**Background**

People who travel with an MFT mirrorless camera want to leave the lens bag at home. They need one interchangeable autofocus zoom lens, with a hood, that covers wide views through to distant subjects. It sells in the middle of the market: cost matters, but the zoom must feel solid in the hand.

**Goals**

- Focal length from 16 mm or shorter to 130 mm or longer.
- Aperture f/4 or brighter at the short end and f/6.7 or brighter at the long end; it closes to f/16 or smaller.
- Focus from infinity to 0.6 m, commanded by the camera, with manual focusing by hand as well.
- The whole zoom range within a quarter turn, at no more than 0.2 N m. The setting must stay put when the lens points up or down.
- For carrying, no more than 90 mm from the camera's mounting face to the front rim.
- No more than 80 mm across with the hood on.
- No more than 300 g without the hood.

**Constraints**

- Camera side: MFT bayonet, 38 mm throat, 19.25 mm from mounting face to sensor, a spring-loaded lock pin and eleven sprung contacts.
- The image must cover a 21.6 mm diagonal. The camera corrects distortion.
- Supply: 5 V, at most 0.6 A.
- Front: standard M52 x 0.75 filters.
- Users will force the zoom against its ends with up to 3 N m, and knock the hood sideways with up to 50 N at any zoom setting.
- Outdoor use in dust. Rain sealing is not required.
- 30,000 lenses a year.
- The maker builds optical instruments and has its own moulding and metalworking shop. Its moulds can have slides but no unscrewing cores. Glass and motors are bought.

# The design

**What the limits mean for the layout**

The zoom range is at least eight to one, yet the lens must close to 90 mm. The hand moves the glass for zooming and the camera moves it for focusing, so there are two drives. The heavy loads come from the user: 3 N m at the zoom stops and 50 N on the hood.

**The front has to run out**

The glass is 17 elements in 13 groups, arranged as five units: a positive front, a negative variator, a positive master unit with the iris, a small negative focus unit and a fixed, weakly negative rear unit. The prescription runs from 14.4 mm f/3.6 to 145 mm f/6.0.

At the long end the front rim stands 40 mm further out than at the wide end. A fixed-length tube holding the same positions would measure 80.4 + 40 = 120 mm, which is over the limit. The front barrel therefore slides, and the lens closes to 80.4 mm.

A sliding front must resist the knock on the hood. Run out, the barrel keeps 17 mm of overlap, from its rear edge at 55 mm to the guide barrel's flange at 72 mm. The 50 N, taken near the hood's base, acts 53 mm ahead of that flange, so the rear edge presses on the cam barrel with 50 x 53 / 17 = 156 N. At the hood's rim it would be 50 x 74 / 17 = 218 N. A shorter overlap raises this force and the tilt from the 0.05 mm of play a side. Two notches, 23.5 and 20 mm wide, interrupt the rear edge to clear the zoom key, the sensor posts and the brush's boss. The wider one is 16.9 mm deep, almost the whole overlap, so the barrel bears only beside it there.

**Three motions from one turn**

The front, master and variator units travel 40, 26 and 10 mm. One cam barrel moves all three. Each unit has three followers, and each follower passes through a cam slot and a straight slot in a fixed guide barrel, so the units slide without turning.

The zoom takes 80 degrees. At the 26 mm cam radius that is 36.3 mm of arc for 40 mm of rise, a slope of 48 degrees. A 60 degree zoom would steepen it to 56 degrees and drive harder; 100 degrees would exceed the quarter turn.

Milling the cams would mean 9 x 30,000 = 270,000 curved slots a year. The barrel is moulded in PBT-GF30 instead, with four slides. Its cam flanks slope at 38 degrees so that the slides can draw, and the acetal followers are matching cones. The guide barrel needs only straight slots, so it is turned and milled from magnesium and gives the moulding a stiff journal.

Two bias springs push master and variator apart with 0.8 to 1.7 N in total, which keeps each on one flank.

**Keeping the hand out of the cams**

If the zoom ring were fixed to the cam barrel, pulling on it would work against the wave washer, which gives about 7 N and goes flat after 0.2 mm. The glass would shift with it. The ring instead has three lugs in a groove of the middle band, which take pull and push. The cam barrel's key stands in an open slot of the ring and carries torque only.

At 3 N m the key takes 3000 / 28.9 = 104 N on 0.85 x 3 mm, or 41 MPa. A lug on the cam barrel meets a chassis pad at each end before the followers reach their slot ends. It presses with 112 N on 7.6 mm², or 15 MPa.

**Focusing a small lens**

Focusing with the front doublet would mean moving more than thirty times the glass volume of the 12 mm focus doublet. A 6 mm stepper suits the small one. It turns an M2 x 0.4 screw, and the cell travels 6 mm on two 1.5 mm rods. The lead angle is 4.2 degrees, so the greased thread should hold with the current off.

A 0.3 N load needs 0.3 x 0.4 / 2π = 0.02 N mm before friction, and an estimated 0.07 with it. At 100 mA a coil, the motor gives 0.16.

The manual ring turns endlessly and drives nothing. Two reflective sensors read its 60-tooth comb, and the controller moves the motor to match. Felt gives the ring its drag.

**The iris**

A second stepper turns a toothed ring through 30 degrees at 11:1. Seven 0.1 mm steel blades swing 27.6 degrees. This shifts each blade's 5.9 mm arc by 2 x 10.5 x sin 13.8° = 5.0 mm, so the opening goes from 11.8 to 1.8 mm.

**Mount and back focus**

The mount is chromed brass, because it wears against the camera. Four M2 screws clamp mount, shim, silver ring and rear sleeve to the chassis. The 0.2 mm shim sets the distance to the sensor and can be changed, because only a flex joins the contacts to the board.

**Making 30,000 a year**

- **Moulded:** chassis, cells, iris base and ring, hood, filter ring, focus ring and followers. The lens seats are steps that open one way, and seats and long posts have draft. The filter thread is cut after moulding, since the moulds cannot unscrew.
- **Turned from magnesium tube and anodised:** the black outer rings, front barrel and guide barrel. Their threads are anodised too, because bare magnesium corrodes against steel screws. Slots and lugs are reached from an end or straight from the side.
- **Stamped:** shim, iris blades, iris cover, rod plate and zoom brush, each from one thickness.
- **Compression-moulded:** the rubber grips, 1% undersize so that they hold by their own stretch.
- **Bought:** glass, motors, sensors, rods, screws, felt, wave washer and zoom track.

**Order of assembly**

1. Bond the glass into its cells. Build the master unit with its focus drive and iris.
2. Slide washer and cam barrel onto the guide barrel, insert master and variator, and screw in their followers through the slots.
3. Lay in the front followers, slide the front barrel over and screw it to them.
4. Add the zoom ring and brush. Twist the band 20 degrees onto the ring's lugs.
5. Fit focus ring, chassis, board, sleeve, silver ring, shim, mount and baffle from the rear.
6. Fit front cell, filter ring, trim ring, zoom grip and hood.

**Check against the brief**

- **Focal length and aperture:** met by the prescription, 14.4 mm f/3.6 to 145 mm f/6.0, against 16 mm f/4 to 130 mm f/6.7. The smallest stop at the wide end is 3.6 x 11.8 / 1.8 = f/24, past f/16.
- **Closest focus:** met by the prescription, 0.5 m against 0.6 m.
- **Camera and manual focusing:** to be tested. Motor, ring and sensors are there, but the board is drawn without its circuit.
- **Zoom turn:** met, 80 of 90 degrees.
- **Zoom torque:** to be tested, with no margin. The estimate reaches 0.20 N m pointing up. The wave washer's force or the dust felt's drag must come down before release.
- **Holding the setting:** to be tested. Only friction holds it; there is no zoom lock. If the setting creeps, one must be added.
- **Solid feel:** not shown. Run out, the play of the front barrel and of the cam barrel under it lets the front rim move up to 0.05 + 0.15 x 48 / 17 = 0.47 mm each way; if that feels loose, the barrel needs a closer bore.
- **Length:** met, 80.4 mm of at most 90 mm.
- **Width:** met, about 69 mm over the hood and 64.2 mm over the stretched grips, under 80 mm.
- **Mass:** not shown. The estimate, about 288 g against 300 g, leaves only 4% and must be confirmed by weighing with the board's circuit fitted. With the dense glasses chosen and aluminium barrels it would be 335 g, 35 g too much. The zoom ring, front barrel, guide barrel, middle band and rear sleeve are therefore turned from magnesium AZ31, which saves about 51 cm³ x (2.70 - 1.77) g/cm³ = 47 g. Magnesium is less stiff and its chips can burn, so the 3 N m and 50 N tests must be made on the magnesium parts, and the shop must be equipped against metal fires.
- **Image coverage:** the 21.7 mm circle is enough, but at the wide end the hood shades the last 0.5 mm of the raw corners. Missed there with the hood on; distortion correction crops most of it. Before release the four notches between the hood's petals must be cut deeper, to a depth found by tracing the corner rays, at the cost of some shade from side light.
- **Camera interface:** to be tested. The 37.8 mm spigot suits the 38 mm throat, but the places of lugs, lock slot and contacts and the 19.25 mm to the sensor must be proved on a camera, and the lugs still need lead-in ramps, which the model lacks.
- **Filter thread:** met, M52 x 0.75.
- **Supply:** met for the motors. Even without the 100 mA limit, four 40 ohm coils draw 4 x 5 / 40 = 0.5 A of the 0.6 A; the total is to be measured.
- **3 N m at the stops:** key and lug see 41 and 15 MPa; the whole path is to be tested.
- **50 N on the hood:** to be tested run out and at the hood's rim, with the load towards the barrel's notches and away from them.
- **Dust:** felt and overlapping barrels; to be tested.
- **Cost:** not costed. Glass, motors and the magnesium turning must be priced before release.

The model doesn't have the deeper notches in the hood yet.

Three points stay open in production. The cam barrel runs with 0.1 mm of play on the diameter, so its mould must be tuned to about ±0.025 mm, which a trial run must prove. The followers must be picked from graded sizes. The plastic round the inner followers' screws is thin, about 0.9 mm, and must be thickened if trial screws split it.

design.py (build123d, millimetres) builds the pieces and their assembly, and ends with product, the parts list, where each made piece names the folder of its shop programs. Its other words: bodies: what moves as one, the first standing still; joins: how the copies of a body hold; joints: a tree, each at 0 in the pose drawn; flexible: thin and springy; stops: copies that meet at the end of a range; loops: pins that close a linkage; couples: gears, screws, belts and cables; followers: pushed along until they touch; springs: their two ends; cables: drawn only; order: each copy with the way it comes from, and how far; show: about six seconds of the product at work; along: threaded on before the wire is fixed; pushed: stays until it is moved on; bends: pressed aside as the other moves; part_of: the larger machine; in_place: wound, tied or threaded where it sits; yearly: how many are made in a year; spec: the ratings, loads, sizes and flows of such a product; turn: leaves its place by turning. Part 1 of 2:

FILE: design.py
from math import acos, copysign, cos, degrees, pi, radians, sin, sqrt, tan

from build123d import *

# Barrel pieces have their origin on the optical axis, in the plane of the mount's flange; +x is the top of the lens.
# Profiles are lists of (radius, z) from rear to front.

# Outside
LENGTH, BODY_R, GRIP_R, NECK_R, NOSE_R = 80.4, 31.2, 31.75, 27.2, 29.15
SILVER_Z, SLEEVE_Z, FOCUS_Z, BAND_Z, SEAM_Z, GRIP_Z, LIP_Z, NOSE_Z, HOOD_Z = 0.5, 3.5, 19.3, 27.1, 32.1, 38.1, 72.6, 74.8, 77.4
ZOOM_RIBS, FOCUS_RIBS = 76, 112
STRETCH = 0.99  # the grips' bores are drawn as moulded, 1% under their seats
SILVER_R, INDEX_ANGLE, INDEX_Z, INDEX_HOLE = 27.4, -12, 2.5, (1.05, 0.7)
HOOD_R, HOOD_WALL, HOOD_TOP, SHORT_PETAL, NOTCH_ANGLE, BEVEL = 33.6, 1.4, 106.3, 100, 53, (2, 0.8)
NOTCH = [(-24, SHORT_PETAL), (-12, SHORT_PETAL), (0.5, 91.1), (12.5, HOOD_TOP), (30, HOOD_TOP)]
NOTCH_RADII = (12, 4.5, 3)

# Screws
PILOT, CLEAR, TAP, TAP_CLEAR = 1.2, 1.5, 1.6, 1.8  # M1.4 formed in plastic; M1.6 tapped in metal
SUNK_PILOT, SUNK_CLEAR, SINK = 1.3, 1.7, 2.9  # countersunk M1.6 formed in plastic
THIRDS = (0, 120, 240)
DRAFT = 1  # degrees, on moulded seats, posts and screw holes

BAYONET, MOUNT_R, MOUNT_T, SHIM_T, SPIGOT_R, LUG_R, MOUNT_BORE, BAFFLE_Z = 5, 26.4, 1.8, 0.2, 18.9, 20.5, 17, -3.8
LUG_GROOVE, LUG_GAPS, GAP_ARC, GAP_WIDTH = (-3.6, -1.1), (60, 175, 300), 50, 5
LOCK_Y, LOCK_SLOT, LOCK_DEPTH = -23.8, (3.2, 2.2), 1.2  # at 3 o'clock seen from the front, beside the camera's release button
STOP_ANGLE, STOP_Z = 29, sum(LUG_GROOVE) / 2  # a screw head behind the top lug meets the camera's claw just past the lock, and bars the wrong way
MOUNT_SCREW_R, MOUNT_SCREW_ANGLES, MOUNT_HOLE, SPACER_HOLE, MOUNT_SINK, SINK_DEPTH = 23.3, (45, 135, 225, 315), 2.2, 2.4, 3.2, 0.65
CONTACT_R, CONTACT_ANGLES, CONTACT_D, CONTACT_HEAD, CONTACT_LENGTH = 15.3, [180 + 7.5 * k for k in range(-5, 6)], 1.0, (1.5, 0.6), 5
CONTACT_Z, BLOCK_R, BLOCK_Z, BLOCK_ARC = -4.9, (13.6, MOUNT_BORE - 0.2), (-4.6, -0.9), 124
BLOCK_SCREW_ANGLES, BLOCK_SCREW_Z, BLOCK_SINK = (130, 230), -2.2, (2.1, 0.6)
BLOCK_END_Z, BLOCK_END_ARC = (-BAYONET, 0.7), 20  # only the block's ends seat in the mount; they have two diameters of plastic round each screw's centre
LATCH_ANGLES, LATCH_ARC, LATCH_R, BARB_Z = (0, 104, 256), 14, 16.9, MOUNT_T + 0.1
MOUNT_OUT = [(LUG_R - 0.3, -BAYONET), (LUG_R, 0.3 - BAYONET), (LUG_R, 0), (MOUNT_R - 0.2, 0), (MOUNT_R, 0.2), (MOUNT_R, MOUNT_T)]
MOUNT_IN = [(17.8, -BAYONET), (17.8, BAFFLE_Z), (MOUNT_BORE, BAFFLE_Z), (MOUNT_BORE, MOUNT_T)]
SPIGOT_Z, BOSS_Z, FLANGE_BORE = 2.9, 3.8, 21.2  # the mount's screws clamp shim, silver ring and the rear sleeve's flange to the chassis
SILVER_OUT = [(SILVER_R - 0.2, SILVER_Z), (SILVER_R, SILVER_Z + 0.2), (SILVER_R, SLEEVE_Z)]
SILVER_IN = [(26.45, SILVER_Z), (26.45, MOUNT_T + SHIM_T), (FLANGE_BORE, MOUNT_T + SHIM_T), (FLANGE_BORE, SPIGOT_Z), (26.35, SPIGOT_Z), (26.35, SLEEVE_Z)]

# Chassis and board
FLOOR_Z, RIM_Z, DECK_Z, CAM_Z, RIM_R, WALL_R, GATE_FLAT = 8.5, 9.5, 10, 14.5, 29.1, 28.6, 28.7
PAD_ANGLES, PAD_BORE, PAD_WIDTH, BAND_SCREW_Z = [20 + a for a in THIRDS], 25.15, 4.6, 12  # three pads carry the cam barrel and take the band's screws
GUIDE_SCREW_R, GUIDE_SCREW_ANGLES = 21.6, (55, 125, 215, 325)  # each beside one of the mount's screws
BOARD_Z, BOARD_T, BOARD_R, BOARD_GAP, BOARD_HOLE, BOARD_SCREWS = 7, 0.8, (12.2, 25.4), 6, 1.6, [(19.5, 110), (22, 300)]
FLEX_X, FLEX_WINDOW, FLEX_EDGE, SENSOR_EDGE = 13.5, (7, 2.4), 15, -22.4
SENSOR_ANGLE, SENSOR_Z, SENSOR_PITCH, POST_WIDTH, ENCODER_TEETH = 248, 19.6, 3.8, 6, 60  # the sensors stand 1.25 teeth apart
TRACK_R, TRACK_ARC, TRACK_T, TRACK_WINDOW = (25.2, 28), (279, 372), 0.2, 275

# Rear sleeve and middle band, each screwed to the chassis
SKIRT_R, SKIRT_BORE = 29.5, 28.65
SLEEVE_OUT = [(26.3, SPIGOT_Z), (26.3, SLEEVE_Z + 0.1), (NECK_R, SLEEVE_Z + 0.1), (NECK_R, 5.3), (BODY_R, 8.4), (BODY_R, FOCUS_Z)]
SLEEVE_IN = [(FLANGE_BORE, SPIGOT_Z), (FLANGE_BORE, BOSS_Z), (25.6, BOSS_Z), (25.6, 5.3), (SKIRT_R + 0.1, 8.4), (SKIRT_R + 0.1, FOCUS_Z)]
SCALLOP_R, SCALLOP_ARC, SCALLOP_ANGLES = 23.2, 36, [a - 45 for a in MOUNT_SCREW_ANGLES]  # between its screws the sleeve's flange makes room for the board's connectors
# The zoom ring's three lugs run in a greased groove of the band, which takes all pull and push on the ring; they enter 20 degrees before the wide end
RING_SKIRT, RING_LUG_R, RING_LUG_Z, RUN = 29.6, 30.3, (28.2, 29.7), 0.05
RING_GAPS, RING_GAP_ARC, ENTRY_TURN, ENTRY_ARC, CUT_WIDTH = [60 + a for a in THIRDS], 94, 20, 24, 4
LUG_RACE = (RING_LUG_R + 0.1, RING_LUG_Z[0] - RUN, RING_LUG_Z[1] + RUN)  # grooves are (radius, z from, z to)
BAND_OUT = [(SKIRT_R - 0.3, RIM_Z), (SKIRT_R, RIM_Z + 0.3), (SKIRT_R, BAND_Z), (BODY_R, BAND_Z), (BODY_R, SEAM_Z - 0.15), (BODY_R - 0.15, SEAM_Z)]
BAND_IN = [(SKIRT_BORE, RIM_Z), (SKIRT_BORE, LUG_RACE[1]), (RING_SKIRT + RUN, LUG_RACE[1]), (RING_SKIRT + RUN, SEAM_Z)]
RING_SEAT, DRAG_FELT = (29.4, FOCUS_Z - 0.3, BAND_Z), (29.4, 23.5, 25.5)
BAND_NOTCH, FOCUS_RING_R, COMB_Z, RING_FLAT = (POST_WIDTH + 0.2, 22), (29.62, 30.8), 21.8, 30.55

# Zoom drive; cams, journals and thrust faces are greased
ZOOM_TURN = 80
CAMS = {"front": (0, 25, 40), "master": (45, 27.5, 26), "variator": (45, 51.4, 10)}  # follower's angle, z at the wide end, stroke
CURVES = {"master": (0.5, -3.9, -0.55, 1.3)}  # the master's cam departs from a helix so that the image stays on the sensor: see lift()
RELIEFS = {"master": 0.08}  # the bias springs keep its followers on the rear flank, so the front flank stands back by twice this
SHANK_D, FOLLOWER_PLAY, SLOT_PLAY = 3.1, 0.04, 0.02  # cones and round shanks are picked from graded sizes to get this play a side; one size is drawn
SEAT_R, CONE_R, SHANK_TOP, FOLLOWER_FLOOR, FOLLOWER_TOP, CONE_TOP = 23, 25.15, 25.6, 26.1, 26.6, 26.75  # from the optical axis
FLANK = tan(radians(38))  # cam flanks slope so that four mould slides can draw
CAM_R, CAM_TOP, CAM_BORE = 27.15, 70.4, (25.1, 25.6)
LUG_R_OUT, LUG_Z, BRUSH_ANGLE, BRUSH_R, BRUSH_BOSS = 28.2, 12, 270, 26.6, (4.4, 17)
GUIDE_BORE, GUIDE_TOP, WASHER_TOP, WASHER_SQUEEZE, GUIDE_SLOT = 23.9, 72.2, 71, 0.8, SHANK_D + 2 * SLOT_PLAY
# The guide barrel follows the cam barrel's tapered bore and backs its whole wall; its flange is the front barrel's forward bearing
GUIDE_OUT = [(CAM_BORE[0] - 0.35, DECK_Z), (CAM_BORE[0] - RUN, DECK_Z + 0.3), (CAM_BORE[0] - RUN, CAM_Z), (CAM_BORE[1] - RUN, CAM_TOP), (CAM_BORE[1] - RUN, WASHER_TOP),
             (CAM_R, WASHER_TOP), (CAM_R, GUIDE_TOP)]
GUIDE_IN = [(19.5, DECK_Z), (19.5, 12.5), (GUIDE_BORE, 12.5), (GUIDE_BORE, GUIDE_TOP)]
GUIDE_SLOTS = [(CAMS["front"][0], CAMS["front"][1] - 1, sum(CAMS["front"][1:]) + 1), (CAMS["master"][0], CAMS["master"][1] - 1, sum(CAMS["variator"][1:]) + 1)]
KEY_ANGLE, KEY_WIDTH, KEY_Z, KEY_TOP = 180, 6, (28.4, 31.4), 29.35  # the cam barrel's key stands in an open slot of the zoom ring, and takes torque only
KEY_SLOT = (KEY_WIDTH + 0.06, KEY_Z[1] + 0.4)
GRIP_SEAT, DUST_GROOVE = (30.2, GRIP_Z, LIP_Z), (28.7, 72, 74)
RING_NECK = (RING_SKIRT, RING_LUG_Z[1], SEAM_Z + 0.15)
ZOOM_OUT = [(RING_LUG_R, RING_LUG_Z[0]), (RING_LUG_R, RING_NECK[2]), (BODY_R, RING_NECK[2]), (BODY_R, GRIP_Z), (30.5, GRIP_Z), (30.5, NOSE_Z - 0.4), (30.1, NOSE_Z)]
ZOOM_IN = [(28.5, RING_LUG_Z[0]), (28.5, NOSE_Z)]
BRUSH_T, BRUSH_RADIUS, BRUSH_TIP, BRUSH_SLANT, BRUSH_PIN, FINGER_Y, FINGER_WIDTH = 0.1, 0.45, 0.8, 9, (2.7, 0.8), 0.7, 0.5
BRUSH_BENDS = [(4.6, 28), (4.3, -50)]  # length before each bend, angle
# Two springs press master and variator apart, each onto one flank of its cam slots and guide slots
BIAS_R, BIAS_ANGLES, BIAS_Z, BIAS_D, BIAS_WIRE, BIAS_ROD_Z, BIAS_ROD_LENGTH = 20.5, (135, 315), 29.8, 2.6, 0.2, 26.8, 35

# Front barrel and filter ring
BARREL_R, BARREL_BORE, BARREL_REAR, CELL_R, CELL_Z, RING_Z, RING_T = 28.3, CAM_R + RUN, 15, 26.7, 74.5, 75.5, 1
BARREL_OUT = [(BARREL_R - 0.3, BARREL_REAR), (BARREL_R, BARREL_REAR + 0.3), (BARREL_R, RING_Z - 0.6), (BARREL_R - 0.5, RING_Z - 0.1)]
BARREL_IN = [(BARREL_BORE + 0.3, BARREL_REAR), (BARREL_BORE, BARREL_REAR + 0.5), (BARREL_BORE, 72.5), (22.7, 72.5), (22.7, CELL_Z), (BARREL_BORE, CELL_Z), (BARREL_BORE, RING_Z - 0.1)]
BARREL_NOTCHES = [(197, 23.5, 31.9), (261, 20, 21.9)]  # angle, width and end: room for the key's path, and for sensor posts and brush boss
FRONT_SCREW_R, FRONT_SCREW_ANGLES = 24.1, [60 + a for a in THIRDS]
LEDGE_R = FRONT_SCREW_R - 2 * TAP  # the filter ring's flange reaches two diameters past its screws, and is bevelled for the corner rays
FILTER_THREAD, FILTER_END, FILTER_BORE = (52, 0.75), 77.7, 25.6
TRIM = [(22.2, RING_Z + RING_T), (25.2, RING_Z + RING_T), (25.2, 78.1), (23, 78.1), (22.2, 77.6)]
HOOD_NECK_R, HOOD_LUG_R, HOOD_LUG_Z, HOOD_LUG_WIDTH, HOOD_PLAY, DETENT_ANGLE = 27.4, 28.6, 79.2, 20.4, 0.05, 23.3

# Glass: 17 elements in 13 groups, for 14.4 mm f/3.6 to 145 mm f/6.0, a 21.7 mm image circle and focus to 0.5 m
# Diameter, front vertex, thicknesses and radii from the front, each glass's index and Abbe number, clear diameter of the rear face.
# A cemented pair is drawn as one solid
GLASS = {
    "Front doublet": (42, 78.4, (1.2, 7.2), (60.0, 36.3, 527), ((1.847, 23.8), (1.618, 63.3)), 40),
    "Front meniscus": (40, 69.85, (4.4,), (43.3, 133.7), ((1.729, 54.7),), 38),
    "Variator asphere": (22, 64.75, (0.9,), (68.0, 9.4), ((1.851, 40.1),), 14),
    "Variator concave lens": (15, 59.15, (0.7,), (-18.7, 28.4), ((1.883, 40.8),), 13),
    "Variator convex lens": (14, 58.3, (2.8,), (22.4, -21.8), ((1.923, 20.9),), 13),
    "Variator meniscus": (13, 54.4, (0.7,), (-11.6, -23.3), ((1.911, 35.3),), 12.2),
    "Master front asphere": (16, 35, (2.9,), (18.3, -50.5), ((1.592, 67.0),), 15),
    "Master front doublet": (15, 31.95, (3.3, 1.7), (40.9, -15.7, 14.8), ((1.755, 27.5), (1.911, 35.3)), 13.5),
    "Master rear asphere": (14, 26.8, (4.6,), (11.6, -11.4), ((1.497, 81.6),), 13),
    "Master rear doublet": (13, 22.05, (0.7, 2.8), (-62.0, 19.8, -19.1), ((1.911, 35.3), (1.658, 50.9)), 12.2),
    "Focus doublet": (12, 17.25, (1.1, 0.9), (-87.7, 32.0, 41.7), ((1.883, 40.8), (1.847, 23.8)), 11.2),
    "Rear convex lens": (20, 7.25, (4.0,), (-20.6, -13.7), ((1.904, 31.3),), 19),
    "Rear meniscus": (19, 1.95, (2.5,), (-12.5, -22.3), ((1.911, 35.3),), 18),
}
ASPHERES = {  # moulded glass: the terms in r^4, r^6 and r^8 that add to the sphere's sag, for the front and the rear face
    "Variator asphere": ((2.15e-5, -2.1e-7, 1.54e-9), (-2.01e-5, -1.75e-7, -3.54e-9)),
    "Master front asphere": ((6.77e-5, -1.03e-7, 6.94e-9), (1.36e-4, 3.65e-7, 1.14e-8)),
    "Master rear asphere": ((-1.74e-4, -3.98e-7, 4.84e-9), (5.06e-5, -5.22e-7, -8.1e-10)),
}
UNITS = {unit: [n for n in reversed(GLASS) if n.startswith(unit)] for unit in ("Front", "Variator", "Master", "Focus", "Rear")}
VARIATOR_Z, VARIATOR_R, MASTER_R, LEG_DEPTH, PILOT_DEPTH = 59.3, 23.3, 22.8, 4.8, 6.2  # the master cell's pilot holes end 2.3 past their screws

# Focus drive; rods and lead screw are greased
MASTER_Z, MASTER_T, MOTOR_D, MOTOR_LENGTH = 26, 1.5, 6, 5.5
ROD_Y, ROD_D, ROD_Z, ROD_LENGTH, LEAD_AT, LEAD = 12, 1.5, 10.3, 20, (-6.5, 12), (2, 0.4)
PLATE_Z, PLATE_T, PLATE_R, PLATE_SCREW_R, PLATE_SCREW_ANGLES = 11, 0.8, (9, 18.3), 16, [60 + a for a in THIRDS]
ARM_Z, ARM_T, FOCUS_AHEAD, FLAG_R, FLAG_ANGLE = 17, 1.5, 0.8, 12, 30
NUT, NUT_Z, NUT_PLAY, CAGE = (4, 2), 18.2, 0.1, (6.6, 4.3)
FOCUS_BACK = ARM_Z - PLATE_Z - PLATE_T
FOCUS_LIP, SLEEVE_D, SPRING_D, SPRING_WIRE, CUP_D, CUP_Z = 0.8, 3.4, 4.25, 0.25, 4.6, 28
SPRING_LENGTH = CUP_Z - ARM_Z - ARM_T

# The master unit's flex, 6.5 wide and 0.07 thick, rolls in a U between a guide on the master cell and the guide barrel's bore; 25 lie free between its two tapes
FLEX_ANGLE, FLEX_GUIDE_R, FLEX_GUIDE, FLEX_GUIDE_TOP, FLEX_TAPE_Z, FLEX_LOOP_Z = 15, 18.3, (1.5, 7.5), 40, (30, 43), 47

# Iris
BLADES, BLADE_T, BLADE_PITCH, APERTURE_R, PIVOT_R, PIN_D, DRIVE_R, DRIVE_ANGLE, IRIS_TURN = 7, 0.1, 0.12, 5.9, 10.5, 1.2, 13.1, 14, 30
# A blade laps the next two from full open on and never meets the third, so no edge can butt; its drive pin runs outward as it closes, to a 9 mm lever
BLADE_ARC, BLADE_WIDTH, BLADE_ARM, BLADE_ROOT, BLADE_SLOT, BLADE_TURN, PIN_PLAY = (-14, 93), 3.7, 2.6, 36, (5.5, 79), 28, 0.03
BLADE_ANGLES = [360 * k / BLADES for k in range(BLADES)]
IRIS_Z, IRIS_RING_Z, HUB_Z, COVER_Z, COVER_T, PIN_TOP, IRIS_R, HUB_R = 33.3, 34.3, 35.5, 36.4, 0.8, 37.1, 17.3, 11.8  # the ring's bore; the hub is smaller by its play
IRIS_SCREW_R, IRIS_SCREW_ANGLES, HUB_PLAY = 19.6, [105 + a for a in THIRDS], 0.15
MODULE, RING_TEETH, PINION_TEETH, PINION_ANGLE = 0.25, 132, 12, 75
PINION_R = MODULE * (RING_TEETH + PINION_TEETH) / 2
ON_FLOOR = (Align.CENTER, Align.CENTER, Align.MIN)


def polar(r, angle, *z):
    return (r * cos(radians(angle)), r * sin(radians(angle)), *z)


def radial(angle, z, r=0):
    """A plane that faces away from the axis; its y runs along the axis."""
    return Plane(polar(r, angle, z), x_dir=polar(1, angle + 90, 0), z_dir=polar(1, angle, 0))


def section(*points, angle=0):
    """Half a section through the axis, to revolve."""
    with BuildSketch(Plane.XZ.rotated((0, 0, angle))) as half:
        Polygon(*points, align=None)
    return half.sketch


def band(r0, r1, z0, z1, angle=0):
    return section((r0, z0), (r1, z0), (r1, z1), (r0, z1), angle=angle)


def face(name, side, r):
    """The point at r on a glass's front (0) or rear (-1) face."""
    _, vertex, thicknesses, radii, _, _ = GLASS[name]
    terms = ASPHERES[name][side] if name in ASPHERES else ()
    sag = radii[side] - copysign(sqrt(radii[side] ** 2 - r**2), radii[side]) + sum(a * r ** (4 + 2 * k) for k, a in enumerate(terms))
    return r, vertex + side * sum(thicknesses) - sag


def land(name):
    """The z of the flat on which a glass lies."""
    return face(name, -1, GLASS[name][5] / 2)[1]


def seats(unit, top, lip=1):
    """A cell's bore from front to rear: a step for each glass, with room to centre it and for adhesive, and a lip behind."""
    names = UNITS[unit]
    points = [(GLASS[names[0]][5] / 2, land(names[0]) - lip), (GLASS[names[0]][5] / 2, land(names[0]))]
    for name, end in zip(names, [*map(land, names[1:]), top]):
        r = GLASS[name][0] / 2 + (0.1 if unit == "Front" else 0.06)
        points += [(r, land(name)), (r + (end - land(name)) * tan(radians(DRAFT)), end)]
    return points[::-1]


def pilot(d, depth):
    """A cored hole for a thread-forming screw, from its mouth along +z."""
    draft = depth * tan(radians(DRAFT)) / 2
    return Cone(d / 2 + draft, d / 2 - draft, depth, align=ON_FLOOR, mode=Mode.SUBTRACT)


def notch(angle, width, end):
    """A slot through a tube's wall, from its rear edge to z = end."""
    return Box(10, width, 20, align=(Align.CENTER, Align.CENTER, Align.MAX), mode=Mode.PRIVATE).moved(Location(polar(BARREL_BORE, angle, end), angle))


def tooth(teeth):
    """One involute tooth on +x, with 0.06 of backlash to the pair."""
    pitch = MODULE * teeth / 2
    involute = lambda r: tan(a := acos(min(1, pitch * cos(radians(20)) / r))) - a
    half = lambda r: degrees(pi / 2 / teeth - 0.015 / pitch + involute(pitch) - involute(r))
    radii = [pitch + MODULE * k for k in (-1.5, -0.35, 0, 0.5, 1)]
    with BuildSketch() as outline:
        Polygon(*[polar(r, -half(r)) for r in radii], *[polar(r, half(r)) for r in reversed(radii)], align=None)
    return outline.sketch


def arc_slot(r, angle, arc, width):
    with BuildSketch() as slot:
        SlotArc(Edge.make_circle(r, start_angle=angle - arc / 2, end_angle=angle + arc / 2), width)
    return slot.sketch


def make_glass(name):
    d, *_, clear = GLASS[name]
    with BuildPart() as glass:
        with BuildSketch(Plane.XZ):
            with BuildLine():
                for side, r in ((0, d / 2), (-1, clear / 2)):
                    points = [face(name, side, r * k / 8) for k in range(9)]
                    Spline(points) if name in ASPHERES else ThreePointArc(points[::4])
                Polyline(face(name, 0, d / 2), (d / 2, land(name)), face(name, -1, clear / 2))
                Line(face(name, -1, 0), face(name, 0, 0))
            make_face()
        revolve()
    return glass.part

def make_mount():
    with BuildPart() as mount:
        revolve(section(*MOUNT_OUT, *MOUNT_IN[::-1]))
        revolve(band(SPIGOT_R, MOUNT_R, *LUG_GROOVE), mode=Mode.SUBTRACT)
        with BuildSketch(Plane.XY.offset(-BAYONET)):
            add([arc_slot(SPIGOT_R + GAP_WIDTH / 2, a, GAP_ARC, GAP_WIDTH) for a in LUG_GAPS])
        extrude(amount=BAYONET + LUG_GROOVE[0], mode=Mode.SUBTRACT)
        with BuildSketch(), Locations((0, LOCK_Y)):  # for the camera's lock pin
            SlotOverall(*LOCK_SLOT, rotation=90)
        extrude(amount=LOCK_DEPTH, mode=Mode.SUBTRACT)
        with Locations(*[Location(polar(MOUNT_SCREW_R, a, 0), (180, 0, 0)) for a in MOUNT_SCREW_ANGLES]):
            CounterBoreHole(MOUNT_HOLE / 2, MOUNT_SINK / 2, SINK_DEPTH, MOUNT_T)
        with Locations(*[radial(a, BLOCK_SCREW_Z, SPIGOT_R) for a in BLOCK_SCREW_ANGLES]):
            CounterBoreHole(CLEAR / 2, BLOCK_SINK[0] / 2, BLOCK_SINK[1], 3)
        with Locations(radial(STOP_ANGLE, STOP_Z, SPIGOT_R)):
            Hole(TAP / 2, 3)
    return mount.part

def make_shim():
    with BuildPart() as shim:
        with BuildSketch():
            Circle(MOUNT_R - 0.2)
            Circle(LUG_R, mode=Mode.SUBTRACT)
            with Locations(*[polar(MOUNT_SCREW_R, a) for a in MOUNT_SCREW_ANGLES]):
                Circle(SPACER_HOLE / 2, mode=Mode.SUBTRACT)
        extrude(amount=SHIM_T)
    return shim.part


def make_silver_ring():
    with BuildPart() as ring:
        revolve(section(*SILVER_OUT, *SILVER_IN[::-1]))
        with Locations(*[polar(MOUNT_SCREW_R, a, SPIGOT_Z) for a in MOUNT_SCREW_ANGLES]):
            Hole(SPACER_HOLE / 2)
        with Locations(radial(INDEX_ANGLE, INDEX_Z, SILVER_R)):
            Hole(INDEX_HOLE[0] / 2, INDEX_HOLE[1])
    return ring.part


def make_index_bead():
    with BuildPart() as bead:
        with BuildSketch(), Locations((0, 1)):
            SlotOverall(3.6, 2, rotation=90)
        extrude(amount=1)
        fillet(bead.edges().group_by(Axis.Z)[-1], 0.6)
        Cylinder(INDEX_HOLE[0] / 2 - 0.025, INDEX_HOLE[1] - 0.2, align=(Align.CENTER, Align.CENTER, Align.MAX))
    return bead.part


def make_baffle():
    with BuildPart() as baffle:
        revolve(section((10, BAFFLE_Z - 1.1), (17.4, BAFFLE_Z - 1.1), (17.4, BAFFLE_Z), (12.7, BAFFLE_Z), (12.6, -0.9), (11.5, -0.9), (11.4, BAFFLE_Z), (10, BAFFLE_Z)))
        revolve(band(BLOCK_R[0] - 0.1, LUG_R, -BAYONET, 0, 179.5 - BLOCK_ARC / 2), revolution_arc=BLOCK_ARC + 1, mode=Mode.SUBTRACT)
        for angle in LATCH_ANGLES:  # a window in the rim under each barb
            revolve(band(LATCH_R, LUG_R, -BAYONET, 0, angle - LATCH_ARC / 2 - 2), revolution_arc=LATCH_ARC + 4, mode=Mode.SUBTRACT)
            revolve(section((LATCH_R - 1.05, BAFFLE_Z), (LATCH_R, BAFFLE_Z), (LATCH_R + 0.06, BARB_Z), (LATCH_R + 0.45, BARB_Z), (LATCH_R + 0.45, BARB_Z + 0.2),
                            (LATCH_R - 0.1, 3.2), (LATCH_R - 0.95, 3.2), angle=angle - LATCH_ARC / 2), revolution_arc=LATCH_ARC)
    return baffle.part


def make_contact():
    with BuildPart() as contact:
        Cylinder(CONTACT_D / 2, CONTACT_LENGTH, align=ON_FLOOR)
        Cylinder(CONTACT_HEAD[0] / 2, CONTACT_HEAD[1], align=ON_FLOOR)
        fillet(contact.edges().sort_by(Axis.Z)[0], 0.2)
    return contact.part


def make_contact_block(drilled=True):
    """Moulded round its contacts; a flex on their tails leaves the mount free to move with the shim."""
    with BuildPart() as block:
        inner, outer, (back, top) = BLOCK_R[0], MOUNT_BORE, BLOCK_END_Z
        revolve(band(*BLOCK_R, *BLOCK_Z, 180 - BLOCK_ARC / 2), revolution_arc=BLOCK_ARC)
        for angle in (180 - BLOCK_ARC / 2, 180 + BLOCK_ARC / 2 - BLOCK_END_ARC):
            revolve(section((inner, back), (outer, back), (outer, BLOCK_Z[1]), (outer - 0.05, top), (inner + 0.05, top), (inner, BLOCK_Z[1]), angle=angle), revolution_arc=BLOCK_END_ARC)
        chamfer(block.edges().group_by(Axis.Z)[0].filter_by(GeomType.LINE), 0.3)  # ramps for the camera's pins
        with Locations(*[polar(CONTACT_R, a, CONTACT_Z) for a in CONTACT_ANGLES]):
            add(make_contact(), mode=Mode.SUBTRACT)
        if drilled:
            with Locations(*[radial(a, BLOCK_SCREW_Z, MOUNT_BORE) for a in BLOCK_SCREW_ANGLES]):
                Hole(PILOT / 2, 4)
    return block.part


def make_board():
    """Parts face the camera, so the board lies upside down in the lens."""
    with BuildPart() as board:
        with BuildSketch():
            Circle(BOARD_R[1])
            Circle(BOARD_R[0], mode=Mode.SUBTRACT)
            Rectangle(BOARD_GAP, 60, align=(Align.CENTER, Align.MAX), mode=Mode.SUBTRACT)
            with PolarLocations(FLEX_EDGE - 3, 2):
                RectangleRounded(6, FLEX_WINDOW[0] + 2, 1, mode=Mode.SUBTRACT)
            with Locations((0, 3 - SENSOR_EDGE)):
                Rectangle(30, 6, mode=Mode.SUBTRACT)
            with PolarLocations(MOUNT_SCREW_R + 2, len(MOUNT_SCREW_ANGLES), MOUNT_SCREW_ANGLES[0]):
                SlotCenterToCenter(4, 5.2, mode=Mode.SUBTRACT)
            with Locations(*[polar(r, -a) for r, a in BOARD_SCREWS]):
                Circle(BOARD_HOLE / 2, mode=Mode.SUBTRACT)
        extrude(amount=BOARD_T)
    return board.part


def make_chassis(drilled=True):
    with BuildPart() as chassis:
        bore = seats("Rear", DECK_Z)
        revolve(section((11.1, bore[-1][1]), (11.4, FLOOR_Z), (RIM_R, FLOOR_Z), (RIM_R, RIM_Z), (WALL_R, RIM_Z), (WALL_R, DECK_Z), (19.4, DECK_Z),
                        (19.4, DECK_Z + 0.3), (19.15, DECK_Z + 0.7), (18.3, DECK_Z + 0.7), (18.3, DECK_Z), *bore))
        split(bisect_by=Plane.YZ.offset(GATE_FLAT), keep=Keep.BOTTOM)  # room for the gate's vestige
        # A wall stiffens the floor and ties the pads; in its opening the cam barrel's lug runs from pad to pad
        revolve(section((27.3, DECK_Z), (WALL_R, DECK_Z), (WALL_R, CAM_Z - 0.5), (27.37, CAM_Z - 0.5), angle=PAD_ANGLES[0]), revolution_arc=PAD_ANGLES[2] - PAD_ANGLES[0])
        with BuildSketch(Plane.XY.offset(DECK_Z)), PolarLocations(PAD_BORE, len(PAD_ANGLES), PAD_ANGLES[0]):
            Rectangle(4, PAD_WIDTH, align=(Align.MIN, Align.CENTER))
        extrude(amount=CAM_Z - DECK_Z, taper=DRAFT)
        revolve(section((WALL_R, DECK_Z), (BODY_R, DECK_Z), (BODY_R, CAM_Z), (WALL_R - 0.05, CAM_Z)), mode=Mode.SUBTRACT)
        revolve(band(TRACK_R[0] - 0.1, TRACK_R[1] + 0.1, DECK_Z - TRACK_T - 0.05, DECK_Z, TRACK_WINDOW),
                revolution_arc=TRACK_ARC[1] - TRACK_WINDOW + 0.5, mode=Mode.SUBTRACT)
        with BuildSketch(Plane.XY.offset(RIM_Z)), PolarLocations(28.1, 1, SENSOR_ANGLE):  # sensor posts
            Rectangle(1.7, POST_WIDTH)
        extrude(amount=SENSOR_Z - RIM_Z, taper=DRAFT)
        with BuildSketch(Plane.XY.offset(RIM_Z)), PolarLocations(28, 1, SENSOR_ANGLE):
            Rectangle(3, 1.6)
        extrude(amount=SENSOR_Z, taper=-DRAFT, mode=Mode.SUBTRACT)
        with BuildSketch(Plane.XY.offset(FLOOR_Z)):  # the sensor flex is laid in from the side, the track's tail and the master flex pass windows
            with PolarLocations(27.6, 1, SENSOR_ANGLE):
                Rectangle(5, 1.6)
            with PolarLocations(BRUSH_R - 0.3, 1, TRACK_WINDOW):
                SlotOverall(2.8, 1.4)
            with Locations((FLEX_X, 0)):
                SlotOverall(*FLEX_WINDOW, rotation=90)
        extrude(amount=DECK_Z - FLOOR_Z, mode=Mode.SUBTRACT)
        with Locations(*[polar(MOUNT_SCREW_R, a, BOSS_Z) for a in MOUNT_SCREW_ANGLES]):
            Cone(2.15, 2.22, FLOOR_Z - BOSS_Z, align=ON_FLOOR)
            pilot(1.7, DECK_Z - BOSS_Z)
        with Locations(*[polar(r, a, BOARD_Z) for r, a in BOARD_SCREWS]):
            Cylinder(1.7, FLOOR_Z - BOARD_Z, align=ON_FLOOR)
            pilot(PILOT, 4)
        with Locations(*[polar(GUIDE_SCREW_R, a, DECK_Z) for a in GUIDE_SCREW_ANGLES]):
            Hole(TAP_CLEAR / 2, DECK_Z - FLOOR_Z)
        if drilled:
            with Locations(*[radial(a, BAND_SCREW_Z, WALL_R) for a in PAD_ANGLES]):
                Hole(SUNK_PILOT / 2, 4)
    return chassis.part


def make_rear_sleeve():
    with BuildPart() as sleeve:
        revolve(section(*SLEEVE_OUT, *SLEEVE_IN[::-1]))
        with BuildSketch(Plane.XY.offset(SPIGOT_Z)):
            add([arc_slot(SCALLOP_R - CUT_WIDTH / 2, a, SCALLOP_ARC, CUT_WIDTH) for a in SCALLOP_ANGLES])
        extrude(amount=BOSS_Z - SPIGOT_Z, mode=Mode.SUBTRACT)
        with Locations(*[polar(MOUNT_SCREW_R, a, BOSS_Z) for a in MOUNT_SCREW_ANGLES]):
            Hole(SPACER_HOLE / 2, BOSS_Z - SPIGOT_Z)
    return sleeve.part


def make_middle_band():
    with BuildPart() as middle:
        revolve(section(*BAND_OUT, *BAND_IN[::-1]))
        revolve(band(BODY_R, *RING_SEAT), mode=Mode.SUBTRACT)
        revolve(band(SKIRT_BORE, *LUG_RACE), mode=Mode.SUBTRACT)
        with BuildSketch(Plane.XY.offset(SEAM_Z)):  # where the zoom ring's lugs enter
            add([arc_slot(LUG_RACE[0] - CUT_WIDTH / 2, a - ENTRY_TURN, ENTRY_ARC, CUT_WIDTH) for a in THIRDS])
        extrude(amount=LUG_RACE[2] - SEAM_Z, mode=Mode.SUBTRACT)
        add(notch(SENSOR_ANGLE, *BAND_NOTCH), mode=Mode.SUBTRACT)
        with Locations(*[radial(a, BAND_SCREW_Z, SKIRT_R) for a in PAD_ANGLES]):
            CounterSinkHole(SUNK_CLEAR / 2, SINK / 2, 2, 90)
    return middle.part


def make_focus_ring():
    with BuildPart() as ring:
        inner, outer = FOCUS_RING_R
        revolve(section((inner, FOCUS_Z + 0.15), (outer, FOCUS_Z + 0.15), (outer, COMB_Z), (outer - 0.05, BAND_Z - 0.15), (inner + 0.05, BAND_Z - 0.15), (inner, COMB_Z)))
        with Locations((0, 0, FOCUS_Z)), PolarLocations(FOCUS_RING_R[0], ENCODER_TEETH):  # the comb that the sensors read
            Box(4, 1.55, COMB_Z - FOCUS_Z, align=ON_FLOOR, mode=Mode.SUBTRACT)
        split(bisect_by=Plane.YZ.offset(RING_FLAT), keep=Keep.BOTTOM)  # room for the gate's vestige
    return ring.part


def ribbed(root, crest, ribs, foot, top):
    """A grip's outline: flat-topped ribs, foot and top wide."""
    with BuildSketch() as outline:
        Circle(root)
        with PolarLocations(0, ribs):
            Polygon((root - 0.1, -foot / 2), (crest, -top / 2), (crest, top / 2), (root - 0.1, foot / 2), align=None)
    return outline.sketch


def make_focus_grip():
    with BuildPart() as grip:
        extrude(Pos(0, 0, FOCUS_Z + 0.2) * ribbed(31.45, GRIP_R + 0.05, FOCUS_RIBS, 1.4, 0.8), BAND_Z - FOCUS_Z - 0.4)
        Hole(FOCUS_RING_R[1] * STRETCH, LENGTH)
    return grip.part


def make_zoom_grip():
    with BuildPart() as grip:
        extrude(Pos(0, 0, GRIP_Z) * ribbed(31.05, GRIP_R, ZOOM_RIBS, 2.3, 0.9), LIP_Z - GRIP_Z)
        revolve(section((31.1, LIP_Z), (31.55, LIP_Z - 1.6), (GRIP_R + 0.05, LIP_Z - 4), (33, LIP_Z)), mode=Mode.SUBTRACT)  # the ribs run out
        Hole(GRIP_SEAT[0] * STRETCH, LENGTH)
    return grip.part


def make_zoom_ring():
    with BuildPart() as ring:
        revolve(section(*ZOOM_OUT, *ZOOM_IN[::-1]))
        revolve(band(GRIP_R, *GRIP_SEAT), mode=Mode.SUBTRACT)
        revolve(band(CAM_R, *DUST_GROOVE), mode=Mode.SUBTRACT)
        revolve(band(GRIP_R, *RING_NECK), mode=Mode.SUBTRACT)
        with BuildSketch(Plane.XY.offset(RING_LUG_Z[0])):  # three lugs are left standing
            add([arc_slot(RING_SKIRT + CUT_WIDTH / 2, a, RING_GAP_ARC, CUT_WIDTH) for a in RING_GAPS])
        extrude(amount=RING_LUG_Z[1] - RING_LUG_Z[0], mode=Mode.SUBTRACT)
        add(notch(KEY_ANGLE, *KEY_SLOT), mode=Mode.SUBTRACT)
    return ring.part


def make_guide_barrel():
    with BuildPart() as guide:
        revolve(section(*GUIDE_OUT, *GUIDE_IN[::-1]))
        for angle, start, end in GUIDE_SLOTS:
            with BuildSketch(*[radial(angle + a, (start + end) / 2, SEAT_R) for a in THIRDS]):
                SlotCenterToCenter(end - start, GUIDE_SLOT, rotation=90)
            extrude(amount=3, mode=Mode.SUBTRACT)
        with Locations(*[polar(GUIDE_SCREW_R, a, DECK_Z) for a in GUIDE_SCREW_ANGLES]):
            Hole(TAP / 2, 3)
    return guide.part


def cone_r(r):
    """A follower's radius at r from the optical axis."""
    return SHANK_D / 2 + (r - CONE_R) * FLANK


def lift(unit, turn):
    """How far a unit has advanced at this turn of the zoom ring."""
    u = 2 * turn / ZOOM_TURN - 1
    return CAMS[unit][2] * turn / ZOOM_TURN + (1 - u * u) * sum(c * u**k for k, c in enumerate(CURVES.get(unit, ())))


def cam_slot(unit):
    """What a follower sweeps out of the cam barrel, with a degree to spare at each end."""
    (angle, z, _), inner, outer = CAMS[unit], CONE_R - 0.5, CAM_R + 0.5
    relief = RELIEFS.get(unit, 0)
    narrow, wide = cone_r(inner) + FOLLOWER_PLAY + relief, cone_r(outer) + FOLLOWER_PLAY + relief
    centre = lambda turn, r=(inner + outer) / 2: Vector(polar(r, angle - turn, z + relief + lift(unit, turn)))
    turns = [(ZOOM_TURN + 2) * k / 16 - 1 for k in range(17)]
    with BuildPart() as slot:
        with BuildSketch(*[Plane(centre(t, 0), x_dir=polar(1, angle - t, 0), z_dir=centre(t + 0.1) - centre(t - 0.1)) for t in turns]):
            Polygon((inner, -narrow), (outer, -wide), (outer, wide), (inner, narrow), align=None)
        loft()
        with Locations(*[radial(angle - t, centre(t).Z, inner - 0.1) for t in (turns[0], turns[-1])]):
            Cone(narrow - 0.04, wide + 0.12, outer - inner + 0.2, align=ON_FLOOR)
    return slot.part


def make_cam_barrel():
    with BuildPart() as cam:
        stops = (PAD_ANGLES[2], PAD_ANGLES[0] + 360 - ZOOM_TURN)
        revolve(band(PAD_BORE, LUG_R_OUT, LUG_Z, CAM_Z, stops[0]), revolution_arc=stops[1] - stops[0])  # stop lug, which carries the brush
        with Locations(*[radial(a, LUG_Z, BRUSH_R) for a in stops]):
            Box(PAD_WIDTH - 0.04, 10, 10, mode=Mode.SUBTRACT)
        with Locations(radial(BRUSH_ANGLE, CAM_Z, BRUSH_R)):
            Box(BRUSH_BOSS[0], BRUSH_BOSS[1] - CAM_Z, 1.4, align=(Align.CENTER, Align.MIN, Align.MIN))
        with Locations(radial(KEY_ANGLE, KEY_Z[0], KEY_TOP)):
            Box(KEY_WIDTH, KEY_Z[1] - KEY_Z[0], 3, align=(Align.CENTER, Align.MIN, Align.MAX))
        revolve(section((CAM_BORE[0], CAM_Z), (CAM_R, CAM_Z), (CAM_R, CAM_TOP), (CAM_BORE[1], CAM_TOP)))
        with Locations(BRUSH_PLACE):
            Hole(PILOT / 2, 4)
            with Locations((BRUSH_PIN[0], 0)):  # a pin sets the brush's slant
                Cylinder(BRUSH_PIN[1] / 2, 0.5, align=ON_FLOOR)
        for unit in CAMS:
            slot = cam_slot(unit)
            with PolarLocations(0, len(THIRDS)):
                add(slot, mode=Mode.SUBTRACT)
    return cam.part


def make_follower():
    """Origin on the optical axis, like the front follower's."""
    with BuildPart() as follower:
        revolve(section((CLEAR / 2, SEAT_R), (SHANK_D / 2, SEAT_R), (SHANK_D / 2, SHANK_TOP), (cone_r(SHANK_TOP), SHANK_TOP),
                        (cone_r(FOLLOWER_TOP), FOLLOWER_TOP), (1.35, FOLLOWER_TOP), (1.35, FOLLOWER_FLOOR), (CLEAR / 2, FOLLOWER_FLOOR)))
    return follower.part

def make_front_follower():
    """Its flats bear in the guide slot and hold it while its screw is driven; its saddle seats on the front barrel's bore."""
    with BuildPart() as follower:
        with BuildSketch(Plane.XY.offset(GUIDE_BORE - 0.1)):
            Circle(cone_r(SHANK_TOP))
            for slant in (0, 42):  # along the guide slot and the cam slot
                Rectangle(GUIDE_SLOT - 2 * RUN, 10, rotation=slant, mode=Mode.INTERSECT)
        extrude(amount=SHANK_TOP - GUIDE_BORE + 0.1)
        revolve(section((0, SHANK_TOP), (cone_r(SHANK_TOP), SHANK_TOP), (cone_r(CONE_TOP), CONE_TOP), (cone_r(CONE_TOP), BARREL_R), (0, BARREL_R)))
        Cylinder(BARREL_BORE, 10, rotation=(90, 0, 0), mode=Mode.INTERSECT)
        Hole(SUNK_PILOT / 2, BARREL_R)
    return follower.part


def make_brush():
    """Two fingers bridge the zoom track and its return rail; it is set aslant, along their arc. Origin: the screw hole, on the face that lies on the lug."""
    with BuildPart() as brush:
        with BuildSketch(Plane.XZ):
            with BuildLine():
                knee = Vector(BRUSH_BENDS[0][0], BRUSH_T / 2)
                heel = knee + polar(BRUSH_BENDS[1][0], BRUSH_BENDS[0][1])
                FilletPolyline((-2, BRUSH_T / 2), knee, heel, heel + polar(BRUSH_TIP, BRUSH_BENDS[0][1] + BRUSH_BENDS[1][1]), radius=BRUSH_RADIUS)
            trace(line_width=BRUSH_T)
        extrude(amount=2, both=True)
        with BuildSketch():
            add(brush_outline(12))
        extrude(amount=3, mode=Mode.INTERSECT)
    return brush.part


def brush_outline(reach):
    with BuildSketch() as outline:
        Circle(1.4)
        Rectangle(reach, 2 * FINGER_Y + FINGER_WIDTH, align=(Align.MIN, Align.CENTER))
        with Locations((BRUSH_PIN[0] + 1, 0)):
            Rectangle(reach, 2 * FINGER_Y - FINGER_WIDTH, align=(Align.MIN, Align.CENTER), mode=Mode.SUBTRACT)
        with Locations((BRUSH_PIN[0], 0)):
            Circle(BRUSH_PIN[1] / 2 + 0.03, mode=Mode.SUBTRACT)
        Circle(CLEAR / 2, mode=Mode.SUBTRACT)
    return outline.sketch

def make_front_barrel():
    with BuildPart() as barrel:
        revolve(section(*BARREL_OUT, *BARREL_IN[::-1]))
        add([notch(*place) for place in BARREL_NOTCHES], mode=Mode.SUBTRACT)
        with Locations(*[radial(CAMS["front"][0] + a, CAMS["front"][1], BARREL_R) for a in THIRDS]):
            CounterSinkHole(SUNK_CLEAR / 2, SINK / 2, 2, 90)
        with Locations(*[polar(FRONT_SCREW_R, a, CELL_Z) for a in FRONT_SCREW_ANGLES]):
            Hole(TAP / 2, 2)
    return barrel.part


def make_front_cell():
    with BuildPart() as cell:
        bore = seats("Front", RING_Z)
        revolve(section((21.3, bore[-1][1]), (22.35, 69.5), (22.5, CELL_Z), (CELL_R, CELL_Z), (CELL_R, RING_Z), *bore))
        with Locations(*[polar(FRONT_SCREW_R, a, RING_Z) for a in FRONT_SCREW_ANGLES]):
            Hole(TAP_CLEAR / 2 + 0.1, 1)
    return cell.part


def make_filter_ring():
    with BuildPart() as ring:
        bore = FILTER_THREAD[0] / 2
        revolve(section((BARREL_R + 0.05, NOSE_Z + 0.2), (NOSE_R, NOSE_Z + 0.2), (NOSE_R, HOOD_Z), (HOOD_NECK_R, HOOD_Z), (HOOD_NECK_R, LENGTH), (bore, LENGTH),
                        (bore, FILTER_END), (FILTER_BORE, FILTER_END), (FILTER_BORE, RING_Z + RING_T), (LEDGE_R + 0.4, RING_Z + RING_T), (LEDGE_R, RING_Z + RING_T - 0.4),
                        (LEDGE_R, RING_Z), (BARREL_R + 0.05, RING_Z)))
        with BuildSketch(Plane.XY.offset(HOOD_LUG_Z)) as lugs:  # bayonet for the hood
            Circle(HOOD_LUG_R)
            Circle(HOOD_NECK_R - 0.5, mode=Mode.SUBTRACT)
            Rectangle(60, HOOD_LUG_WIDTH + 5, mode=Mode.INTERSECT)
        extrude(amount=LENGTH - HOOD_LUG_Z)
        with BuildSketch(Plane.XY.offset(HOOD_Z)):  # under each lug a stop, and a detent that keeps the hood's lug pressed against it
            with PolarLocations(0, 2), Locations((25, -HOOD_LUG_WIDTH / 2)):
                Rectangle(6, 3, align=(Align.CENTER, Align.MAX))
            with PolarLocations(HOOD_NECK_R - 0.75, 2, DETENT_ANGLE):
                Circle(1.2)
            add(lugs.sketch_local, mode=Mode.INTERSECT)
        extrude(amount=HOOD_LUG_Z - HOOD_Z)
        with Locations(*[polar(FRONT_SCREW_R, a, RING_Z + RING_T) for a in FRONT_SCREW_ANGLES]):
            Hole(TAP_CLEAR / 2, RING_T)
    return ring.part


def make_trim_ring():
    with BuildPart() as ring:
        revolve(section(*TRIM))
        with Locations(*[radial(a, RING_Z + RING_T, FRONT_SCREW_R) for a in FRONT_SCREW_ANGLES]):  # room for the screw heads
            Box(3.6, 0.55, 6, align=(Align.CENTER, Align.MIN, Align.CENTER), mode=Mode.SUBTRACT)
    return ring.part


def petal_notches(lower=0):
    """The four cuts between the hood's petals."""
    with BuildSketch(radial(-NOTCH_ANGLE, 0)) as outline:
        Polygon(*NOTCH, (NOTCH[-1][0], 120), (NOTCH[0][0], 120), align=None)
        for corner, radius in zip(NOTCH[1:], NOTCH_RADII):
            fillet(outline.vertices().sort_by_distance((*corner, 0))[0], radius)
        if lower:
            offset(amount=lower)
    with BuildPart() as notches:
        extrude(outline.sketch, 60, dir=polar(1, -NOTCH_ANGLE, 0))
        with Locations((30, -30, 100)):
            Box(60, 60, 60, mode=Mode.INTERSECT)
        mirror(about=Plane.XZ)
        mirror(about=Plane.YZ)
    return notches.part


def make_hood():
    with BuildPart() as hood:
        flare, collar, lug_bore, base = 1, HOOD_LUG_R + 0.2, HOOD_NECK_R + 0.1, HOOD_Z + HOOD_PLAY
        ledge, recess = HOOD_LUG_Z - HOOD_PLAY, NOSE_R + 0.15  # the recess takes the filter ring's nose when the hood is stowed reversed
        with BuildSketch(Plane.XZ) as half:
            Polygon((collar, base), (30.5, base), (30.5, 79), (HOOD_R, 80.1), (HOOD_R + flare, HOOD_TOP + 1), (HOOD_R + flare - HOOD_WALL, HOOD_TOP + 1),
                    (HOOD_R - HOOD_WALL, 81.2), (recess, 80.2), (recess, ledge), (collar, ledge), align=None)
            fillet(half.vertices().sort_by_distance((HOOD_R, 80.1, 0))[0], 1)
        revolve()
        add(petal_notches(), mode=Mode.SUBTRACT)
        outside = hood.faces().sort_by(SortBy.AREA)[-1]
        chamfer([e for e in outside.edges() if e.bounding_box().min.Z > 85], *BEVEL, reference=outside)
        with BuildSketch(Plane.XY.offset(base)):  # bayonet lugs
            Circle(collar + 0.3)
            Circle(lug_bore, mode=Mode.SUBTRACT)
            Rectangle(60, HOOD_LUG_WIDTH, mode=Mode.INTERSECT)
        extrude(amount=ledge - base)
    return hood.part


def make_variator_cell(drilled=True):
    with BuildPart() as cell:
        bore, (angle, z, _) = seats("Variator", 64), CAMS["variator"]
        revolve(section((7.7, bore[-1][1]), (8.9, VARIATOR_Z), (VARIATOR_R, VARIATOR_Z), (VARIATOR_R, VARIATOR_Z + 1.3), (12.3, VARIATOR_Z + 1.3), (12.2, bore[0][1]), *bore))
        with BuildSketch(Plane.XY.offset(VARIATOR_Z)), PolarLocations(SEAT_R + 0.09, len(THIRDS), angle):  # legs for the followers
            Rectangle(LEG_DEPTH, 3.2, align=(Align.MAX, Align.CENTER))
        extrude(amount=z - 1.6 - VARIATOR_Z, taper=DRAFT)
        with Locations(*[polar(BIAS_R, a, VARIATOR_Z) for a in BIAS_ANGLES]):  # the springs' rods pass freely
            Hole(ROD_D / 2 + 0.2, 2)
        if drilled:
            with Locations(*[radial(angle + a, z, SEAT_R) for a in THIRDS]):
                Hole(PILOT / 2, LEG_DEPTH + 0.5)
    return cell.part


def make_master_cell(drilled=True):
    with BuildPart() as cell:
        bore, (angle, z, _), top = seats("Master", IRIS_RING_Z - 0.2), CAMS["master"], MASTER_Z + MASTER_T
        revolve(section((7.7, bore[-1][1]), (8.7, MASTER_Z), (MASTER_R, MASTER_Z), (MASTER_R, top), (9.3, top), (9.2, bore[0][1]), *bore))
        with Locations((0, 0, MASTER_Z)), PolarLocations(SEAT_R, len(THIRDS), angle):  # bosses for the followers
            Box(PILOT_DEPTH + 1.2, 3.2, 3, align=(Align.MAX, Align.CENTER, Align.MIN))
        if drilled:
            with Locations(*[radial(angle + a, z, SEAT_R) for a in THIRDS]):
                Hole(PILOT / 2, PILOT_DEPTH)
        with Locations(*[Location(polar(IRIS_SCREW_R, a, IRIS_Z), (180, 0, 0)) for a in IRIS_SCREW_ANGLES]):  # posts for the iris
            Cone(1.7, 1.8, IRIS_Z - top, align=ON_FLOOR)
            pilot(PILOT, IRIS_Z - top)
        with Locations(*[polar(PLATE_SCREW_R, a, PLATE_Z + PLATE_T) for a in PLATE_SCREW_ANGLES]):  # cored posts for the rod plate
            Cone(1.8, 2.1, MASTER_Z - PLATE_Z - PLATE_T, align=ON_FLOOR)
            pilot(PILOT, 4)
            with Locations((0, 0, 4)):
                Cone(0.8, 1, top - PLATE_Z - PLATE_T - 4, align=ON_FLOOR, mode=Mode.SUBTRACT)
        with Locations((0, ROD_Y, MASTER_Z), (0, -ROD_Y, MASTER_Z)):
            Cylinder(1.8, ROD_Z + ROD_LENGTH - MASTER_Z, align=ON_FLOOR)
        with Locations((0, ROD_Y, MASTER_Z)):  # a cup for the focus cell's sleeve and spring
            Cylinder(CUP_D / 2 + 0.9, CUP_Z + 1 - MASTER_Z, align=ON_FLOOR)
            Hole(CUP_D / 2, CUP_Z - MASTER_Z)
        with Locations((0, ROD_Y, CUP_Z), (0, -ROD_Y, CUP_Z)):
            Hole(ROD_D / 2 + 0.02, 3)
        with Locations(*[Location(polar(BIAS_R, a, BIAS_Z), (180, 0, 0)) for a in BIAS_ANGLES]):  # seats of the bias springs and their rods
            Cylinder(1.8, BIAS_Z - top, align=ON_FLOOR)
            Hole(ROD_D / 2 + 0.02, BIAS_Z - BIAS_ROD_Z)
        with BuildSketch(Plane.XY.offset(top)), PolarLocations(FLEX_GUIDE_R, 1, FLEX_ANGLE):  # the guide keeps the flex's loop off the iris and out of the light
            Rectangle(*FLEX_GUIDE)
        extrude(amount=FLEX_GUIDE_TOP - top, taper=DRAFT)
        with BuildSketch(Plane.XY.offset(MASTER_Z)):
            with Locations(LEAD_AT):
                Circle(1.525)
            with Locations((FLEX_X, 0)):
                SlotOverall(*FLEX_WINDOW, rotation=90)
        extrude(amount=MASTER_T, mode=Mode.SUBTRACT)
    return cell.part


def nut_slot():
    with BuildPart() as slot:
        with Locations((LEAD_AT[0] + NUT[0] / 2 + NUT_PLAY, LEAD_AT[1], NUT_Z + NUT[1])):
            Box(30, NUT[0] + 2 * NUT_PLAY, NUT[1] + NUT_PLAY, align=(Align.MAX, Align.CENTER, Align.MAX))
    return slot.part


def make_focus_cell():
    with BuildPart() as cell:
        top, half = ARM_Z + ARM_T, CAGE[0] / 2
        with BuildSketch(Plane.XY.offset(ARM_Z)):
            Polygon((-7, 0), (2.6, 0), (2.6, ROD_Y + half), (LEAD_AT[0] - half, ROD_Y + half), (LEAD_AT[0] - half, ROD_Y - half), align=None)
            Rectangle(4.6, ROD_Y + 1.5, align=(Align.CENTER, Align.MAX))
            with Locations((0, -ROD_Y - 1)):  # the fork on the second rod
                SlotCenterToCenter(3, ROD_D + 0.08, rotation=90, mode=Mode.SUBTRACT)
            with PolarLocations(0, 1, FLAG_ANGLE):
                Rectangle(FLAG_R + 1.5, 3, align=(Align.MIN, Align.CENTER))
            Circle(8.4, mode=Mode.SUBTRACT)
        extrude(amount=ARM_T)
        bore = seats("Focus", ARM_Z + 0.5, FOCUS_LIP)
        revolve(section((7, bore[-1][1]), (7.3, ARM_Z - 1.5), (8.8, ARM_Z - 0.5), (8.8, ARM_Z), (9.1, ARM_Z), (9.1, top),
                        (8, top), (8, bore[0][1]), *bore))  # dished, to clear the master cell
        with Locations((0, ROD_Y, ARM_Z)):  # the sleeve on the main rod
            Cone(SLEEVE_D / 2, SLEEVE_D / 2 - 0.1, CUP_Z - FOCUS_AHEAD - ARM_Z, align=ON_FLOOR)
            Hole(ROD_D / 2 + 0.03, CUP_Z - ARM_Z)
        with BuildSketch(Plane.XY.offset(ARM_Z)), Locations(LEAD_AT):  # the nut floats in a cage, whose roof the spring keeps on it
            Rectangle(CAGE[0], CAGE[0])
        extrude(amount=CAGE[1], taper=DRAFT)
        add(nut_slot(), mode=Mode.SUBTRACT)
        with Locations((*LEAD_AT, ARM_Z)):
            Hole(LEAD[0] / 2 + 0.3, CAGE[1])
        with BuildSketch(Plane.XY.offset(top)), PolarLocations(FLAG_R, 1, FLAG_ANGLE):  # the flag for the home gate
            Rectangle(2.4, 1.1)
        extrude(amount=5, taper=DRAFT)
    return cell.part


def make_focus_nut(bore=LEAD[0]):
    with BuildPart() as nut:
        Box(NUT[0], NUT[0], NUT[1], align=ON_FLOOR)
        chamfer(nut.edges().filter_by(Axis.Z), 0.4)
        Hole(bore / 2, NUT[1])
    return nut.part


def make_spring(d, wire, length):
    """A compression spring, drawn as the tube that its coils fill"""
    with BuildPart() as spring:
        revolve(band(d / 2 - wire, d / 2, 0, length))
    return spring.part


def make_focus_spring():
    return make_spring(SPRING_D, SPRING_WIRE, SPRING_LENGTH)


def make_bias_spring():
    return make_spring(BIAS_D, BIAS_WIRE, VARIATOR_Z - BIAS_Z)


def make_rod_plate():
    with BuildPart() as plate:
        with BuildSketch() as outline:
            Circle(PLATE_R[1])
            Circle(PLATE_R[0], mode=Mode.SUBTRACT)
            Rectangle(20, 14, align=(Align.MIN, Align.CENTER), mode=Mode.SUBTRACT)  # room for the flex cable
            fillet(outline.vertices().filter_by(lambda v: v.X > 1), 1)
            with Locations((0, ROD_Y), (0, -ROD_Y), *[polar(PLATE_SCREW_R, a) for a in PLATE_SCREW_ANGLES]):
                Circle(0.8, mode=Mode.SUBTRACT)
            with Locations(LEAD_AT):
                Circle(0.6, mode=Mode.SUBTRACT)
        extrude(amount=PLATE_T)
    return plate.part
